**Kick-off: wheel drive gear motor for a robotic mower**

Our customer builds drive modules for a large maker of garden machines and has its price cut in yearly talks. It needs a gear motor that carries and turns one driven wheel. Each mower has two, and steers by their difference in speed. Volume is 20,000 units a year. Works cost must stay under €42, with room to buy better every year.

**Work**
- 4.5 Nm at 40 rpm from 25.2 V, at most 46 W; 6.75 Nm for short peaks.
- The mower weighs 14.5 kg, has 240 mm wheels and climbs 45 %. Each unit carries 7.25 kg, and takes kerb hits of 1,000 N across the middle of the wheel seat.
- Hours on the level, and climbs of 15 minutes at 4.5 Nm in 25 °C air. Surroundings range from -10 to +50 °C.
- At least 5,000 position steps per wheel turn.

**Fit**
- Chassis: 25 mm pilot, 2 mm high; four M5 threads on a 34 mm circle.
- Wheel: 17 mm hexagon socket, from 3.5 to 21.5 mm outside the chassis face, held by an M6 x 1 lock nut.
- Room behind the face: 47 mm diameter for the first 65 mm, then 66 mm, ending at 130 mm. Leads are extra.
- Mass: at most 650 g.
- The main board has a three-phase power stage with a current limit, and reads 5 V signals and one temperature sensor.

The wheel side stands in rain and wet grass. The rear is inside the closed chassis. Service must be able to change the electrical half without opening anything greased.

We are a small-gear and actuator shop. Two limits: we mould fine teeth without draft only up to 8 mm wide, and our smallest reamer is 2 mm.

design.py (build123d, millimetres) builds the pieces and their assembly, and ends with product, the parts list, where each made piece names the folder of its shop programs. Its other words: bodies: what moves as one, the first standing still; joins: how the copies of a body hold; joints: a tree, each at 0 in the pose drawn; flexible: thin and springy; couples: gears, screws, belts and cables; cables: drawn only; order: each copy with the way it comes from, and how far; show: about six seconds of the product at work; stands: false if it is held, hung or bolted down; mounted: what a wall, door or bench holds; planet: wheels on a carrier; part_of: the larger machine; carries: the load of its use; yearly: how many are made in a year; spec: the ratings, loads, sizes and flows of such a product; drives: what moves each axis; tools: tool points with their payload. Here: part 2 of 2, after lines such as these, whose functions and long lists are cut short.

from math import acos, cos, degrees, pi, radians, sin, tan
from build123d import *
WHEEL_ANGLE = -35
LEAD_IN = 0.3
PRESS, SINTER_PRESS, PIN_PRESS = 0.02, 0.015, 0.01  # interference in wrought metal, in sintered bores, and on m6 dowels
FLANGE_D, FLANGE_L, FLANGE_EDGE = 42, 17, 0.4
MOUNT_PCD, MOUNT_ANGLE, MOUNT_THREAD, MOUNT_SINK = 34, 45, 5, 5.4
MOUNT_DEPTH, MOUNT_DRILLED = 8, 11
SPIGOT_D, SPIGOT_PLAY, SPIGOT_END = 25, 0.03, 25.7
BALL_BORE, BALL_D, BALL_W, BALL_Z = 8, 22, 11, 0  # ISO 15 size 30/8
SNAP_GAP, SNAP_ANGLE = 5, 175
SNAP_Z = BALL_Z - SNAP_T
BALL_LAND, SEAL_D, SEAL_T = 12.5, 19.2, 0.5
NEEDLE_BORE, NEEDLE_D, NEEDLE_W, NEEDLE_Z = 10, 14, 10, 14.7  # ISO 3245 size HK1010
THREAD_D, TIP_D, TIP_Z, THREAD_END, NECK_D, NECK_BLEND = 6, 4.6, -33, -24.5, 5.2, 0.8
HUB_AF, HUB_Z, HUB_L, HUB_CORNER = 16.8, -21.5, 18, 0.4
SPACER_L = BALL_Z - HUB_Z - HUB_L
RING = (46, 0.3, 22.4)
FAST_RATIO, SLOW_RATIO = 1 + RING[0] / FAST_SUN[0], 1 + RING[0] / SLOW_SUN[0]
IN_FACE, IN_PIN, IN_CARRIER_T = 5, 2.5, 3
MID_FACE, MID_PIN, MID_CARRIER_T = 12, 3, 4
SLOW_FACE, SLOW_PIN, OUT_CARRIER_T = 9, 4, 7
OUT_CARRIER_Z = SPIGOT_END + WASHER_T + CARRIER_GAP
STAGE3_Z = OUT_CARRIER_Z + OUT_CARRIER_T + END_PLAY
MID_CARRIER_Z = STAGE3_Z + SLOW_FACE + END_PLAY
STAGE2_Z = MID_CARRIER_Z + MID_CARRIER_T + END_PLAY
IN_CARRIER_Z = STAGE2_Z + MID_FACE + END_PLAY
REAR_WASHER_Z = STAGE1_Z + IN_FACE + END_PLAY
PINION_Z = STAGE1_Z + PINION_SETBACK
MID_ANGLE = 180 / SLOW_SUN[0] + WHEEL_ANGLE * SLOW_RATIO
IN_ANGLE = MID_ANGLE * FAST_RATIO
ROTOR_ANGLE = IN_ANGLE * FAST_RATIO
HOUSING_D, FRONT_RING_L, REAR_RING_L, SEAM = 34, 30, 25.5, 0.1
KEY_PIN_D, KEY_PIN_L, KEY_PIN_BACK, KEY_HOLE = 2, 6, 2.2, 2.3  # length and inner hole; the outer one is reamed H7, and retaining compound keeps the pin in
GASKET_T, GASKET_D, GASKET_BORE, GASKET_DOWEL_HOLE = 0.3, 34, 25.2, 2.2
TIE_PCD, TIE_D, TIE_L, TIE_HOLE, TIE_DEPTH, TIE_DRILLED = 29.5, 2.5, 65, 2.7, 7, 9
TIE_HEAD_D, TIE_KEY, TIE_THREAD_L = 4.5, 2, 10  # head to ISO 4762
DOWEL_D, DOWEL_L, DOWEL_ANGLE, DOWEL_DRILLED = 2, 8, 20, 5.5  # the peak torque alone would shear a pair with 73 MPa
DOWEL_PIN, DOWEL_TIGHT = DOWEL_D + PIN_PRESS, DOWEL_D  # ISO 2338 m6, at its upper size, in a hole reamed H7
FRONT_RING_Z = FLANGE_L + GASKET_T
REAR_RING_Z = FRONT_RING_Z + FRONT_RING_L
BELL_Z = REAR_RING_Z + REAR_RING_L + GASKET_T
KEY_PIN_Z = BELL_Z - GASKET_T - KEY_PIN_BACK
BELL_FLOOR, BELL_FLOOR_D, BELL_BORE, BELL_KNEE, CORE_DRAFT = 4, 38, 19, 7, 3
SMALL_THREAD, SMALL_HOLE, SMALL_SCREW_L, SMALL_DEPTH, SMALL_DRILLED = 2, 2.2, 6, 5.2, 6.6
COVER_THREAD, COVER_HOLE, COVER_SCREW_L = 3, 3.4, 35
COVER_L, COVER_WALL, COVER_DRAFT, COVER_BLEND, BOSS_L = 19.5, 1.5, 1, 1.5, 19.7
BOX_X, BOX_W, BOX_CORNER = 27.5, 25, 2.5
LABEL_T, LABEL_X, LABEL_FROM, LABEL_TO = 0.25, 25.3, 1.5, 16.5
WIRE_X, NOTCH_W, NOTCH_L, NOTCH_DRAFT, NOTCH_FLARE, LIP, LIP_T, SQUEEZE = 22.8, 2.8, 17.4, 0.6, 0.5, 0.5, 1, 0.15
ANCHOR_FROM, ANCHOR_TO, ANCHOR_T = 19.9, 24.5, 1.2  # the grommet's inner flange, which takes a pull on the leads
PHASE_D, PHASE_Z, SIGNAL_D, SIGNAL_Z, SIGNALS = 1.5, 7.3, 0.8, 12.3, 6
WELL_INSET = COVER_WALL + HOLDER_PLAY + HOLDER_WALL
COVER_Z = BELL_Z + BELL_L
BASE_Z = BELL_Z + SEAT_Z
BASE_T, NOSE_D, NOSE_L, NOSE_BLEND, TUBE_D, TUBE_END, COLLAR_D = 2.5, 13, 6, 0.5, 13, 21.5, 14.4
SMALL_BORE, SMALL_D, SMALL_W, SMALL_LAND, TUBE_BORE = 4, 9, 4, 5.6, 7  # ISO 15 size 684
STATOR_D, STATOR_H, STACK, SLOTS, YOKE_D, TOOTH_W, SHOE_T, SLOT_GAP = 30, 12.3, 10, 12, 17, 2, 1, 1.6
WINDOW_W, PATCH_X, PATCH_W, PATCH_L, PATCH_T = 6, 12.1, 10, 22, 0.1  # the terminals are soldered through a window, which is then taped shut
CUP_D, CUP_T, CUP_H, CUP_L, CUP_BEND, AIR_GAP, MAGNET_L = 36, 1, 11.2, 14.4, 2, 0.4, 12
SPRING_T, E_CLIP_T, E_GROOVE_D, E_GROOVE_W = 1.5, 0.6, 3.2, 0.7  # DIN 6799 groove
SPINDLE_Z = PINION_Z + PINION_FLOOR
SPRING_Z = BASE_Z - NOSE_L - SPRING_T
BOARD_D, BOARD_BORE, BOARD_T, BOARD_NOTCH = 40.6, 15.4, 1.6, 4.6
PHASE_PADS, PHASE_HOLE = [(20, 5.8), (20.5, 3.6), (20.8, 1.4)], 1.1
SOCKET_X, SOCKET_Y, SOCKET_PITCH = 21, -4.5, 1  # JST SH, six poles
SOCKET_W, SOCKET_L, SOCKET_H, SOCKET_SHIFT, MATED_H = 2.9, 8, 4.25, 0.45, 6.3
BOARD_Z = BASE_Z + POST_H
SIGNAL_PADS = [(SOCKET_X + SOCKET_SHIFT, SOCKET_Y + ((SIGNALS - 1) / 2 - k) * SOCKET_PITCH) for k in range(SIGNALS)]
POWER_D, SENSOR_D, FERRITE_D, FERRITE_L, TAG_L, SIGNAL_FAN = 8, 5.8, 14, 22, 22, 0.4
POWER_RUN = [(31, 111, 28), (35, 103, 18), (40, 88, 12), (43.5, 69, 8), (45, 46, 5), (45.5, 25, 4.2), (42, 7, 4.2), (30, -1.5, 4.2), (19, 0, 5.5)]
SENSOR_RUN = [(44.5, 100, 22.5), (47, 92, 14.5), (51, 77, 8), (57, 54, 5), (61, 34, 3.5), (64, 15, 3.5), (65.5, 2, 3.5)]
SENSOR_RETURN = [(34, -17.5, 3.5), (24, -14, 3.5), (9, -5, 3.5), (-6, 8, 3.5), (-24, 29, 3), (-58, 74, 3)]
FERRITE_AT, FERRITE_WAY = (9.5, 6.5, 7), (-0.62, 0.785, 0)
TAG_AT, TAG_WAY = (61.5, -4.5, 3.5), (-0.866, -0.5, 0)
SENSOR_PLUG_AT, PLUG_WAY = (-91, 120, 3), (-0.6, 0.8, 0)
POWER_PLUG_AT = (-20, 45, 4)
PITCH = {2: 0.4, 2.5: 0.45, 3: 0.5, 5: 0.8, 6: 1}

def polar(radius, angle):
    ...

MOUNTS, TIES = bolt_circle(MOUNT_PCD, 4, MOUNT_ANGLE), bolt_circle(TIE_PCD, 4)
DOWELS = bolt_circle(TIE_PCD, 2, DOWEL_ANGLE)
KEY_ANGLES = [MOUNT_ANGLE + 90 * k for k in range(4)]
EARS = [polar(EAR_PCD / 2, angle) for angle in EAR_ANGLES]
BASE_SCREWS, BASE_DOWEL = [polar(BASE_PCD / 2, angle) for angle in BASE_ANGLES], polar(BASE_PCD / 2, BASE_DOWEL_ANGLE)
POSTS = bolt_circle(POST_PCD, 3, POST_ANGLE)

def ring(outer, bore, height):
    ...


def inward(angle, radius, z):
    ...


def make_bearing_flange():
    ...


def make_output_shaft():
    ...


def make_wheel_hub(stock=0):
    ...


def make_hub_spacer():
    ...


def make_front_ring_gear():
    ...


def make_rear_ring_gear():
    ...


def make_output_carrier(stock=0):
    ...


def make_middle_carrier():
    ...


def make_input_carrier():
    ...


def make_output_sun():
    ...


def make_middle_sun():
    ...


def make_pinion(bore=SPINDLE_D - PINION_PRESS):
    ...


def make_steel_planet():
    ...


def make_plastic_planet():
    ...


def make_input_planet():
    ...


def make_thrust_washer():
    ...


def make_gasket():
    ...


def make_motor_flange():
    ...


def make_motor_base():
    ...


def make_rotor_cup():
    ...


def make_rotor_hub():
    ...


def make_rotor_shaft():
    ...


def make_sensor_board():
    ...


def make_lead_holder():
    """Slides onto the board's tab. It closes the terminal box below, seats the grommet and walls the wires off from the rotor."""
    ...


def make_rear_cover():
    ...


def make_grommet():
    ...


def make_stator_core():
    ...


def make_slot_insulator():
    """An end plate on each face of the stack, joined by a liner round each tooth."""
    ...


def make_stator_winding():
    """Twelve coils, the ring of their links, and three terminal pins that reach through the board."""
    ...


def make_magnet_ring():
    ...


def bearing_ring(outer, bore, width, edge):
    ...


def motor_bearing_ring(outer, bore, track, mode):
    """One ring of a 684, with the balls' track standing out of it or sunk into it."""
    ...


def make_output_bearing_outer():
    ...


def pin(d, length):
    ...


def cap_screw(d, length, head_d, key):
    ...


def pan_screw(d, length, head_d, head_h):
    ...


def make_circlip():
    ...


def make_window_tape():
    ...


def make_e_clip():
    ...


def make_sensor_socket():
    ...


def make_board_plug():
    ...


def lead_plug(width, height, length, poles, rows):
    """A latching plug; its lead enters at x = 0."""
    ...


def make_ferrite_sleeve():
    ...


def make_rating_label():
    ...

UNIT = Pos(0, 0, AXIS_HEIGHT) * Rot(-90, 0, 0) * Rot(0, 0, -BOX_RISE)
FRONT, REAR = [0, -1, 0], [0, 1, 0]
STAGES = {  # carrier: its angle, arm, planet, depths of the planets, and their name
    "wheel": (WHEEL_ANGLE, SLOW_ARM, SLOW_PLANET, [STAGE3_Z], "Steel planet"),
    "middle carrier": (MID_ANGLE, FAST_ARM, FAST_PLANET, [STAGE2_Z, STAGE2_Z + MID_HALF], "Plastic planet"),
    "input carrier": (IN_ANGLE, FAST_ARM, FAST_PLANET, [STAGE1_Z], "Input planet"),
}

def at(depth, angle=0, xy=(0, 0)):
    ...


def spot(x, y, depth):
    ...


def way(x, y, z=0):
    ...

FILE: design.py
def planet_places(stage, depth=None):
    """Each planet on its pin, rolled into mesh with the ring."""
    angle, arm, gear, depths = STAGES[stage][:4]
    return [at(z, a * (1 - RING[0] / gear[0]), polar(arm, a)) for z in ([depth] if depth else depths) for a in (angle, angle + 120, angle + 240)]


def copies(name, count, first=1):
    return [f"{name}-{first + k}" for k in range(count)]


def lead(d, finish, *stations):
    """A cable through points, or (point, direction) where its direction is fixed."""
    points = [Vector(s[0] if len(s) == 2 else s) for s in stations]
    chords = [(b - a).normalized() for a, b in zip(points, points[1:])]
    ways = [Vector(s[1]) if len(s) == 2 else chords[max(k - 1, 0)] + chords[min(k, len(chords) - 1)] for k, s in enumerate(stations)]
    return {"d": d, "finish": finish, "through": [["housing", list(p), list(w.normalized())] for p, w in zip(points, ways)]}


def wire(d, colour, pad, height, exit_z, run, offset, bow=0):
    """One wire from the board, through the grommet, into its sleeve, where the wires lie side by side."""
    outlet, heading = spot(WIRE_X, BOX_W / 2 + LIP_T, COVER_Z + exit_z), (Vector(run[1]) - Vector(run[0])).normalized()
    mouth = Vector(run[0]) + Vector(1, -1, 1).cross(heading).normalized() * offset
    slack = [tuple(0.7 * Vector(outlet) + 0.3 * mouth + Vector(way(bow, 0)))] if bow else []
    return lead(d, f"{colour} plastic", (spot(*pad, BOARD_Z + BOARD_T + height), REAR),
                (spot(WIRE_X, BOX_W / 2 - WELL_INSET - ANCHOR_T, COVER_Z + exit_z), way(0, 1)), (outlet, way(0, 1)),
                *slack, (mouth, 2 * (mouth - Vector(outlet)).normalized() + heading))


if __name__ == "__main__":
    steel_planet, plastic_planet, input_planet = make_steel_planet(), make_plastic_planet(), make_input_planet()
    washer, gasket = make_thrust_washer(), make_gasket()
    long_pin, middle_pin = pin(SLOW_PIN, OUT_CARRIER_T + SLOW_FACE), pin(MID_PIN, MID_CARRIER_T + MID_FACE)
    short_pin = pin(IN_PIN, IN_CARRIER_T + IN_FACE)
    dowel, key_pin = pin(DOWEL_PIN, DOWEL_L), pin(KEY_PIN_D + PIN_PRESS, KEY_PIN_L)
    seal = ring(SEAL_D, BALL_LAND + 0.1, SEAL_T)
    small_outer = motor_bearing_ring(SMALL_D, SMALL_LAND + 0.1, 0.8, Mode.ADD)
    small_inner = motor_bearing_ring(SMALL_LAND, SMALL_BORE, 0.83, Mode.SUBTRACT)
    tie_screw, base_screw = cap_screw(TIE_D, TIE_L, TIE_HEAD_D, TIE_KEY), cap_screw(SMALL_THREAD, SMALL_SCREW_L, 3.8, 1.5)
    board_screw, cover_screw = pan_screw(SMALL_THREAD, SMALL_SCREW_L, 3.5, 0.6), pan_screw(COVER_THREAD, COVER_SCREW_L, 5.6, 2.4)
    motor_bearings = (BASE_Z - NOSE_L, BASE_Z + TUBE_END - SMALL_W)
    stator_z = BASE_Z + STATOR_H
    assembly = Compound(children=[
        at(0) * make_bearing_flange(),  # Bearing flange-1
        at(BALL_Z) * make_output_bearing_outer(),  # Output bearing outer ring-1
        at(BALL_Z) * bearing_ring(BALL_LAND, BALL_BORE, BALL_W, 0.2),  # Output bearing inner ring-1
        *[at(BALL_Z + z) * seal for z in (0.2, BALL_W - SEAL_T - 0.2)],  # Output bearing seal
        at(NEEDLE_Z) * bearing_ring(NEEDLE_D, NEEDLE_BORE + 0.03, NEEDLE_W, LEAD_IN),  # Needle bearing-1
        at(0, WHEEL_ANGLE) * make_output_shaft(),  # Output shaft-1
        at(HUB_Z, WHEEL_ANGLE) * make_wheel_hub(),  # Wheel hub-1
        at(BALL_Z - SPACER_L) * make_hub_spacer(),  # Hub spacer-1
        at(SNAP_Z, SNAP_ANGLE) * make_circlip(),  # Circlip-1
        at(OUT_CARRIER_Z, WHEEL_ANGLE) * make_output_carrier(),  # Output carrier-1
        *[place * long_pin for place in planet_places("wheel", OUT_CARRIER_Z)],  # Long planet pin
        *[place * steel_planet for place in planet_places("wheel")],  # Steel planet
        at(STAGE3_Z, MID_ANGLE) * make_output_sun(),  # Output sun-1
        at(MID_CARRIER_Z, MID_ANGLE) * make_middle_carrier(),  # Middle carrier-1
        at(STAGE2_Z, IN_ANGLE) * make_middle_sun(),  # Middle sun-1
        at(IN_CARRIER_Z, IN_ANGLE) * make_input_carrier(),  # Input carrier-1
        *[place * middle_pin for place in planet_places("middle carrier", MID_CARRIER_Z)],  # Middle planet pin
        *[place * short_pin for place in planet_places("input carrier", IN_CARRIER_Z)],  # Short planet pin
        *[place * plastic_planet for place in planet_places("middle carrier")],  # Plastic planet
        *[place * input_planet for place in planet_places("input carrier")],  # Input planet
        at(PINION_Z, ROTOR_ANGLE) * make_pinion(),  # Pinion-1
        *[at(z) * washer for z in (SPIGOT_END, REAR_WASHER_Z)],  # Thrust washer
        *[at(z) * gasket for z in (FLANGE_L, BELL_Z - GASKET_T)],  # Gasket
        at(FRONT_RING_Z) * make_front_ring_gear(),  # Front ring gear-1
        at(REAR_RING_Z) * make_rear_ring_gear(),  # Rear ring gear-1
        *[at(z - DOWEL_L / 2, 0, xy) * dowel for z in (FLANGE_L, REAR_RING_Z) for xy in DOWELS],  # Dowel
        at(BELL_Z) * make_motor_flange(),  # Motor flange-1
        *[UNIT * inward(angle, HOUSING_D / 2, KEY_PIN_Z) * key_pin for angle in KEY_ANGLES],  # Radial pin
        *[at(BELL_Z + BELL_FLOOR, 0, xy) * tie_screw for xy in TIES],  # Tie screw
        at(BASE_Z - DOWEL_L / 2, 0, BASE_DOWEL) * dowel,  # Dowel-5
        at(BASE_Z) * make_motor_base(),  # Motor base-1
        *[at(BASE_Z + BASE_T, 0, xy) * base_screw for xy in BASE_SCREWS],  # Base screw
        *[at(z) * small_outer for z in motor_bearings],  # Motor bearing outer ring
        *[at(z) * small_inner for z in motor_bearings],  # Motor bearing inner ring
        at(BOARD_Z) * make_sensor_board(),  # Sensor board-1
        *[at(BOARD_Z + BOARD_T, 0, xy) * board_screw for xy in POSTS],  # Board screw
        at(BOARD_Z + BOARD_T, 0, (SOCKET_X, SOCKET_Y)) * make_sensor_socket(),  # Sensor socket-1
        at(BOARD_Z + BOARD_T, 0, (SOCKET_X, SOCKET_Y)) * make_board_plug(),  # Board plug-1
        at(stator_z) * make_stator_core(),  # Stator core-1
        at(stator_z) * make_slot_insulator(),  # Slot insulator-1
        at(stator_z) * make_stator_winding(),  # Stator winding-1
        at(BASE_Z - PATCH_T, 0, (PATCH_X, 0)) * make_window_tape(),  # Window tape-1
        at(BASE_Z + CUP_H) * make_magnet_ring(),  # Rotor magnet-1
        at(BASE_Z + CUP_H) * make_rotor_cup(),  # Rotor cup-1
        at(BASE_Z + TUBE_END) * make_rotor_hub(),  # Rotor hub-1
        at(SPINDLE_Z) * make_rotor_shaft(),  # Rotor shaft-1
        at(SPRING_Z) * ring(SMALL_LAND, SMALL_BORE + 0.1, SPRING_T),  # Wave washer-1
        at(SPRING_Z - E_CLIP_T) * make_e_clip(),  # E-clip-1
        at(COVER_Z) * make_lead_holder(),  # Lead holder-1
        at(COVER_Z) * make_grommet(),  # Grommet-1
        at(COVER_Z) * make_rear_cover(),  # Rear cover-1
        *[at(COVER_Z + BOSS_L, 0, xy) * cover_screw for xy in EARS],  # Cover screw
        at(COVER_Z) * make_rating_label(),  # Rating label-1
        Plane(TAG_AT, z_dir=TAG_WAY).location * ring(SENSOR_D + 2 * LABEL_T, SENSOR_D, TAG_L),  # Cable label-1
        Plane(FERRITE_AT, z_dir=FERRITE_WAY).location * make_ferrite_sleeve(),  # Ferrite sleeve-1
        Plane(POWER_PLUG_AT, x_dir=PLUG_WAY, z_dir=(0, 0, 1)).location * lead_plug(13.8, 8, 20, 3, 1),  # Power plug-1
        Plane(SENSOR_PLUG_AT, x_dir=PLUG_WAY, z_dir=(0, 0, 1)).location * lead_plug(7, 6, 12, 3, 2),  # Sensor plug-1
    ])

PLANETS = [(f"{name}-{k}", stage, place, gear[0])
           for stage, (_, _, gear, _, name) in STAGES.items() for k, place in enumerate(planet_places(stage), 1)]
MOTOR_KIT = "frameless brushless motor 25.2 V 46 W: wound stator 30 x 10 with 12 slots, magnet ring with 16 poles"
OUTPUT_BEARING = "sealed double-row ball bearing 30/8-2RS C3, 8 x 22 x 11"


def made(folder, material, finish, **more):
    return {"folder": folder, "material": material, "finish": finish, **more}


def thread(male, d, xy, start, end):
    return {"male": male, "d": d, "pitch": PITCH[d], "from": [*xy, start], "to": [*xy, end]}


def put(names, side, travel):
    return {"put": [names] if isinstance(names, str) else names, "from": side, "travel": travel}


product = {
    "name": "Wheel drive gear motor for a robotic mower",
    "yearly": 20000,
    "pieces": {
        "Bearing flange": made("bearing_flange", "aluminium 6061-T6", "aluminium", threads=[
            *[thread(False, MOUNT_THREAD, xy, 0, MOUNT_DEPTH) for xy in MOUNTS],
            *[thread(False, TIE_D, xy, FLANGE_L, FLANGE_L - TIE_DEPTH) for xy in TIES]]),
        "Output shaft": made("output_shaft", "case-hardening steel 16MnCr5", "steel", threads=[thread(True, THREAD_D, (0, 0), TIP_Z, THREAD_END)]),
        "Wheel hub": made("wheel_hub", "sintered steel", "sintered steel"),  # matt grey zinc flake; steam seals its pores first
        "Hub spacer": made("hub_spacer", "sintered steel", "blackened steel"),
        "Output carrier": made("output_carrier", "sintered steel", "sintered steel"),
        "Middle carrier": made("middle_carrier", "sintered steel", "sintered steel"),
        "Input carrier": made("input_carrier", "sintered steel", "sintered steel"),
        "Output sun": made("output_sun", "sintered steel", "sintered steel"),
        "Middle sun": made("middle_sun", "sintered steel", "sintered steel"),
        "Pinion": made("pinion", "sintered steel", "sintered steel"),
        "Steel planet": made("steel_planet", "case-hardening steel 16MnCr5", "steel"),
        "Plastic planet": made("plastic_planet", "acetal (POM)", "white plastic"),
        "Input planet": made("input_planet", "acetal (POM)", "white plastic"),
        "Thrust washer": made("thrust_washer", "spring steel", "steel"),
        "Gasket": made("gasket", "card", "card"),
        "Front ring gear": made("front_ring_gear", "alloy steel 42CrMo4", "blackened steel"),  # 30 HRC as sold, for 740 MPa on the flanks
        "Rear ring gear": made("rear_ring_gear", "steel C45", "blackened steel"),
        "Tie screw": made("tie_screw", "bolt steel 23MnB4", "blackened steel", threads=[thread(True, TIE_D, (0, 0), -TIE_L, TIE_THREAD_L - TIE_L)]),
        "Motor flange": made("motor_flange", "aluminium A380", "cast aluminium"),
        "Motor base": made("motor_base", "aluminium A380", "cast aluminium"),
        "Rotor cup": made("rotor_cup", "steel DC01", "zinc steel"),
        "Rotor hub": made("rotor_hub", "cold-heading steel C10C", "steel", set=True),
        "Rotor shaft": made("rotor_shaft", "stainless steel 420", "stainless steel"),
        "Sensor board": made("sensor_board", "FR4", "black plastic"),  # conformal varnish against dew
        "Rear cover": made("rear_cover", "PA6-GF30", "black plastic"),
        "Lead holder": made("lead_holder", "PA6-GF30", "black plastic"),
        "Grommet": made("grommet", "rubber EPDM", "black rubber"),
        "Output bearing outer ring": {"bought": OUTPUT_BEARING, "material": "bearing steel 100Cr6", "finish": "steel", "grams": 14},
        "Output bearing inner ring": {"bought": OUTPUT_BEARING, "material": "bearing steel 100Cr6", "finish": "steel", "grams": 5.6},
        "Output bearing seal": {"bought": OUTPUT_BEARING, "material": "rubber NBR", "finish": "black rubber", "grams": 0.2},
        "Needle bearing": {"bought": "drawn cup needle bearing HK1010, 10 x 14 x 10", "material": "bearing steel 100Cr6", "finish": "steel",
                           "grams": 4},
        "Circlip": {"bought": "circlip for bores, plain snap ring SB 22 x 1", "material": "stainless spring steel 301", "finish": "steel", "flexible": True},
        "Long planet pin": {"bought": "hardened dowel pin ISO 8734 4 m6 x 16", "material": "bearing steel 100Cr6", "finish": "steel"},
        "Middle planet pin": {"bought": "hardened dowel pin ISO 8734 3 m6 x 16", "material": "bearing steel 100Cr6", "finish": "steel"},
        "Short planet pin": {"bought": "hardened dowel pin ISO 8734 2.5 m6 x 8", "material": "bearing steel 100Cr6", "finish": "steel"},
        "Dowel": {"bought": f"ISO2338 {DOWEL_D}x{DOWEL_L}"},
        "Radial pin": {"bought": f"ISO2338 {KEY_PIN_D}x{KEY_PIN_L}"},
        "Base screw": {"bought": "ISO4762 M2x6"},
        "Board screw": {"bought": "low pan head screw JCIS 10-70 type 2, M2 x 6, head 3.5 x 0.6", "material": "cold-heading steel C10C",
                        "finish": "zinc steel", "threads": [thread(True, SMALL_THREAD, (0, 0), 0, -SMALL_SCREW_L)]},
        "Cover screw": {"bought": "ISO7045 M3x35", "finish": "zinc steel"},
        "Motor bearing outer ring": {"bought": "BEARING 684-2RS"},
        "Motor bearing inner ring": {"bought": "BEARING 684-2RS"},
        "Wave washer": {"bought": "multi-turn wave washer 4.1 x 5.6, 2.5 high when free, 9 N/mm", "material": "spring steel",
                        "finish": "steel"},
        "E-clip": {"bought": "DIN6799 3.2"},
        "Stator core": {"bought": MOTOR_KIT, "material": "silicon steel", "finish": "steel", "grams": 23},
        "Slot insulator": {"bought": MOTOR_KIT, "material": "PA6", "finish": "white plastic", "grams": 0.2},
        "Stator winding": {"bought": MOTOR_KIT, "material": "copper", "finish": "copper", "grams": 12},
        "Rotor magnet": {"bought": MOTOR_KIT, "material": "neodymium", "finish": "dark grey paint", "grams": 12},
        "Sensor socket": {"bought": "JST SH socket BM06B-SRSS-TB, 6 poles, 1 A", "material": "PA6", "finish": "white plastic", "grams": 0.2},
        "Board plug": {"bought": "JST SH plug SHR-06V-S, 6 poles, 1 A", "material": "PA6", "finish": "white plastic", "grams": 0.2},
        "Power plug": {"bought": "keyed crimp plug, 3 poles, 4.2 mm pitch, 9 A", "material": "PA6", "finish": "black plastic", "grams": 2},
        "Sensor plug": {"bought": "keyed crimp plug, 2 x 3 poles, 2 mm pitch, 2 A", "material": "PA6", "finish": "black plastic", "grams": 1},
        "Ferrite sleeve": {"bought": "cable ferrite bead 14 x 22 in heat-shrink", "material": "ferrite", "finish": "black plastic", "grams": 10},
        "Window tape": {"bought": "self-adhesive polyester tape, 10 wide", "material": "PET", "finish": "yellow plastic", "grams": 0.03},
        "Rating label": {"bought": "self-adhesive label, 27 x 16", "material": "PET", "finish": "white plastic", "grams": 0.1},
        "Cable label": {"bought": "wrap-round cable tag, 22 wide", "material": "PET", "finish": "#c4c8cc plastic", "grams": 0.1},
    },
    "bodies": {
        "housing": ["Bearing flange-1"],
        "wheel": ["Output shaft-1", "Wheel hub-1", "Hub spacer-1", "Output carrier-1", "Output bearing inner ring-1", *copies("Long planet pin", 3)],
        "middle carrier": ["Middle carrier-1", "Output sun-1", *copies("Middle planet pin", 3)],
        "input carrier": ["Input carrier-1", "Middle sun-1", *copies("Short planet pin", 3)],
        "rotor": ["Rotor shaft-1", "Rotor hub-1", "Rotor cup-1", "Rotor magnet-1", "Pinion-1", "Wave washer-1", "E-clip-1",
                  *copies("Motor bearing inner ring", 2)],
        **{name.lower(): [name] for name, *_ in PLANETS},
    },
    "joins": [
        ["Output bearing outer ring-1", "Bearing flange-1", "press"],
        ["Output bearing inner ring-1", "Output shaft-1", "press"],
        ["Needle bearing-1", "Bearing flange-1", "press"],
        ["Wheel hub-1", "Output shaft-1", "press"],
        ["Output carrier-1", "Output shaft-1", "press"],
        ["Output sun-1", "Middle carrier-1", "press"],
        ["Middle sun-1", "Input carrier-1", "press"],
        *[[name, "Output carrier-1", "press"] for name in copies("Long planet pin", 3)],
        *[[name, "Middle carrier-1", "press"] for name in copies("Middle planet pin", 3)],
        *[[name, "Input carrier-1", "press"] for name in copies("Short planet pin", 3)],
        *[[name, "Bearing flange-1", "press"] for name in copies("Dowel", 2)],
        *[[name, "Front ring gear-1", "press"] for name in copies("Dowel", 2, 3)],
        *[[name, "Rear ring gear-1", "press"] for name in copies("Radial pin", 4)],
        *[[name, "Motor base-1", "press"] for name in copies("Motor bearing outer ring", 2)],
        ["Dowel-5", "Motor flange-1", "press"],
        ["Pinion-1", "Rotor shaft-1", "press"],
        ["Rotor hub-1", "Rotor shaft-1", "press"],
        ["Rotor hub-1", "Rotor cup-1", "stake"],
        ["Rotor magnet-1", "Rotor cup-1", "glue"],
        ["Stator core-1", "Motor base-1", "glue"],
        ["Stator winding-1", "Sensor board-1", "solder"],
        ["Sensor socket-1", "Sensor board-1", "solder"],
        ["Board plug-1", "Sensor socket-1", "press"],  # a friction lock that pulls out by hand
        ["Lead holder-1", "Sensor board-1", "glue"],  # a bead of silicone under the tab
        ["Window tape-1", "Motor base-1", "glue"],
        ["Rating label-1", "Rear cover-1", "glue"],
    ],
    "joints": [
        *[{"name": name, "type": "hinge", "on": "housing", "moves": name, "at": spot(0, 0, z), "axis": REAR}
          for name, z in (("wheel", 0), ("middle carrier", MID_CARRIER_Z), ("input carrier", IN_CARRIER_Z), ("rotor", BASE_Z))],
        *[{"name": name.lower(), "type": "hinge", "on": stage, "moves": name.lower(), "at": list(place.position), "axis": REAR}
          for name, stage, place, _ in PLANETS],
    ],
    "couples": [
        {"follows": "middle carrier", "drive": "wheel", "ratio": SLOW_RATIO, "between": ["Output sun-1", "Steel planet-1"], "planet": True},
        {"follows": "input carrier", "drive": "middle carrier", "ratio": FAST_RATIO, "between": ["Middle sun-1", "Plastic planet-1"], "planet": True},
        {"follows": "rotor", "drive": "input carrier", "ratio": FAST_RATIO, "between": ["Pinion-1", "Input planet-1"], "planet": True},
        *[{"follows": name.lower(), "drive": stage, "ratio": -RING[0] / teeth, "planet": True,
           "between": [name, "Front ring gear-1" if stage == "wheel" else "Rear ring gear-1"]} for name, stage, _, teeth in PLANETS],
    ],
    # 4.5 Nm ask 38 mNm of the motor's 52 at 168.85 : 1 and 70%, and 45 mNm with spent grease, at 59%; 6750 rpm / 168.85 = 40 rpm
    # Half of a 14.5 kg mower on 240 mm wheels asks 0.9 Nm on the level, 4.3 Nm up 45%, and 4.7 Nm to speed up there.
    # Heat at 4.5 Nm and 59%: 2.4 W in the copper, 2.8 W in iron and bearings, 13 W in the gears; 5.5 W in all on the level.
    # The skin sheds 0.25 W/K. The mower cuts the current back when the thermistor under a coil reads 90 C:
    # never on the level, and at 4.5 Nm after about 20 minutes in air of 25 C, or 3 minutes in air of 50 C.
    "drives": [{"joint": "wheel", "by": ["Stator core-1", "Rotor magnet-1"], "rated": 4.5, "peak": 6.75, "speed": 240}],
    "tools": [{"on": "Wheel hub-1", "at": spot(0, 0, HUB_Z + HUB_L / 2), "payload_kg": 7.25}],

    # Rail 25.2 V (29.3 V on charge), from the bridge on the mower's main board: 1.8 A rated, 2.7 A peak; 4.5 Nm take 1.3 to 1.6 A.
    #   Power plug, thick lead with three 0.5 mm2 wires, board tracks, the winding's pins U, V and W.
    # Rail 5 V, 20 mA, from the same board: sensor plug, thin lead with six 0.08 mm2 wires (5 V, ground, Hall A, B, C, thermistor),
    #   board plug and socket, three Hall latches, a 10k NTC to ground. Fuse, stop button and current limit are the mower's.
    "cables": [
        *[wire(PHASE_D, colour, PHASE_PADS[k], 0, PHASE_Z + k * PHASE_D, POWER_RUN, (k - 1) * PHASE_D)
          for k, colour in enumerate(("black", "red", "white"))],
        *[wire(SIGNAL_D, colour, SIGNAL_PADS[k], MATED_H, SIGNAL_Z + k * SIGNAL_D, SENSOR_RUN, (k - (SIGNALS - 1) / 2) * SIGNAL_D, k * SIGNAL_FAN)
          for k, colour in enumerate(("yellow", "orange", "brown", "grey", "#5a4a8a", "blue"))],
        lead(POWER_D, "black rubber", *POWER_RUN, (FERRITE_AT, FERRITE_WAY),
             (Vector(FERRITE_AT) + Vector(FERRITE_WAY) * FERRITE_L, FERRITE_WAY), (POWER_PLUG_AT, PLUG_WAY)),
        lead(SENSOR_D, "black rubber", *SENSOR_RUN, (TAG_AT, TAG_WAY), (Vector(TAG_AT) + Vector(TAG_WAY) * TAG_L, TAG_WAY),
             *SENSOR_RETURN, (SENSOR_PLUG_AT, PLUG_WAY)),
    ],
    # Grommet, ferrite, tag and plugs go on the wires when the harness is made, before it is soldered in
    "order": [
        {"put": ["Bearing flange-1"]},
        put("Needle bearing-1", FRONT, 30),
        put(["Output bearing outer ring-1", "Output bearing inner ring-1", *copies("Output bearing seal", 2)], FRONT, 15),
        put("Circlip-1", FRONT, 5),
        put(copies("Dowel", 2), REAR, 15),
        put("Thrust washer-1", REAR, 10),
        {"group": "output", "steps": [
            {"put": ["Output carrier-1"]}, put(copies("Long planet pin", 3), REAR, 10), put("Output shaft-1", FRONT, 12)]},
        put("@output", REAR, 62),
        put("Hub spacer-1", FRONT, 35),
        put("Wheel hub-1", FRONT, 35),
        put("Gasket-1", REAR, 30),
        put("Front ring gear-1", REAR, 30),
        put(copies("Steel planet", 3), REAR, 20),
        {"group": "middle stage", "steps": [
            {"put": ["Middle carrier-1"]}, put(copies("Middle planet pin", 3), REAR, 8), put("Output sun-1", FRONT, 8)]},
        put("@middle stage", REAR, 20),
        put(copies("Dowel", 2, 3), REAR, 15),
        put("Rear ring gear-1", REAR, 15),
        put(copies("Plastic planet", 3), REAR, 30),
        put(copies("Plastic planet", 3, 4), REAR, 30),
        {"group": "input stage", "steps": [
            {"put": ["Input carrier-1"]}, put(copies("Short planet pin", 3), REAR, 8), put("Middle sun-1", FRONT, 8)]},
        put("@input stage", REAR, 30),
        put(copies("Input planet", 3), REAR, 20),
        put("Thrust washer-2", REAR, 10),
        put("Gasket-2", REAR, 10),
        {"group": "bell", "steps": [{"put": ["Motor flange-1"]}, put("Dowel-5", REAR, 12)]},
        put("@bell", REAR, 10),
        put(copies("Tie screw", 4), REAR, 90),
        *[put(name, way(*polar(1, angle)), 15) for name, angle in zip(copies("Radial pin", 4), KEY_ANGLES)],
        {"group": "rotor", "steps": [
            {"put": ["Rotor hub-1"]}, put("Rotor shaft-1", FRONT, 18), put("Rotor cup-1", REAR, 18), put("Rotor magnet-1", FRONT, 40)]},
        {"group": "board", "steps": [{"put": ["Sensor board-1"]}, put("Sensor socket-1", REAR, 8), put("Lead holder-1", way(1, 0), 12)]},
        {"group": "motor", "steps": [  # changed as one, board included, by six screws; the gearbox stays bolted, but its greased pinion comes out too
            {"put": ["Motor base-1"]},
            put(["Motor bearing outer ring-1", "Motor bearing inner ring-1"], FRONT, 8),
            put(["Motor bearing outer ring-2", "Motor bearing inner ring-2"], REAR, 8),
            put("@board", REAR, 18),
            put(copies("Board screw", 3), REAR, 20),
            put(["Stator core-1", "Stator winding-1", "Slot insulator-1"], REAR, 18),
            put("Window tape-1", FRONT, 10),  # once the winding's pins are soldered through the window
            put("@rotor", REAR, 45),
            put("Wave washer-1", FRONT, 12),
            put("E-clip-1", way(-1, 0), 10),
            put("Pinion-1", FRONT, 10)]},
        put("@motor", REAR, 40),
        put(copies("Base screw", 3), REAR, 30),
        put("Board plug-1", REAR, 18),
        put("Grommet-1", REAR, 20),
        put("Rear cover-1", REAR, 25),
        put(copies("Cover screw", 3), REAR, 35),
        put("Rating label-1", way(1, 0), 8),
        put(["Ferrite sleeve-1", "Cable label-1", "Power plug-1", "Sensor plug-1"], [0, 0, -1], 20),
    ],
    "show": [
        {"move": {"wheel": 720}, "seconds": 3.5, "steady": True},
        {"move": {"wheel": 360}, "seconds": 2.5},
    ],
    "carries": [{"on": ["Wheel hub-1"], "newtons": 71, "way": [0, 0, 1]}],
    "stands": False,
    "mounted": ["Bearing flange-1"],
    "part_of": "robotic lawn mower",
    "spec": {
        "grams": 550,
        "volts": 25.2, "watts": 46,
        "mates": [["Bearing flange-1", "PCD 34"], ["Output shaft-1", "M6"]],
        "loads": [{"joint": "wheel", "newton_metres": 4.5},
                  {"on": "Wheel hub-1", "newtons": 1000, "way": [0, 0, 1], "at": spot(0, 0, HUB_Z + HUB_L / 2)}],
    },
}
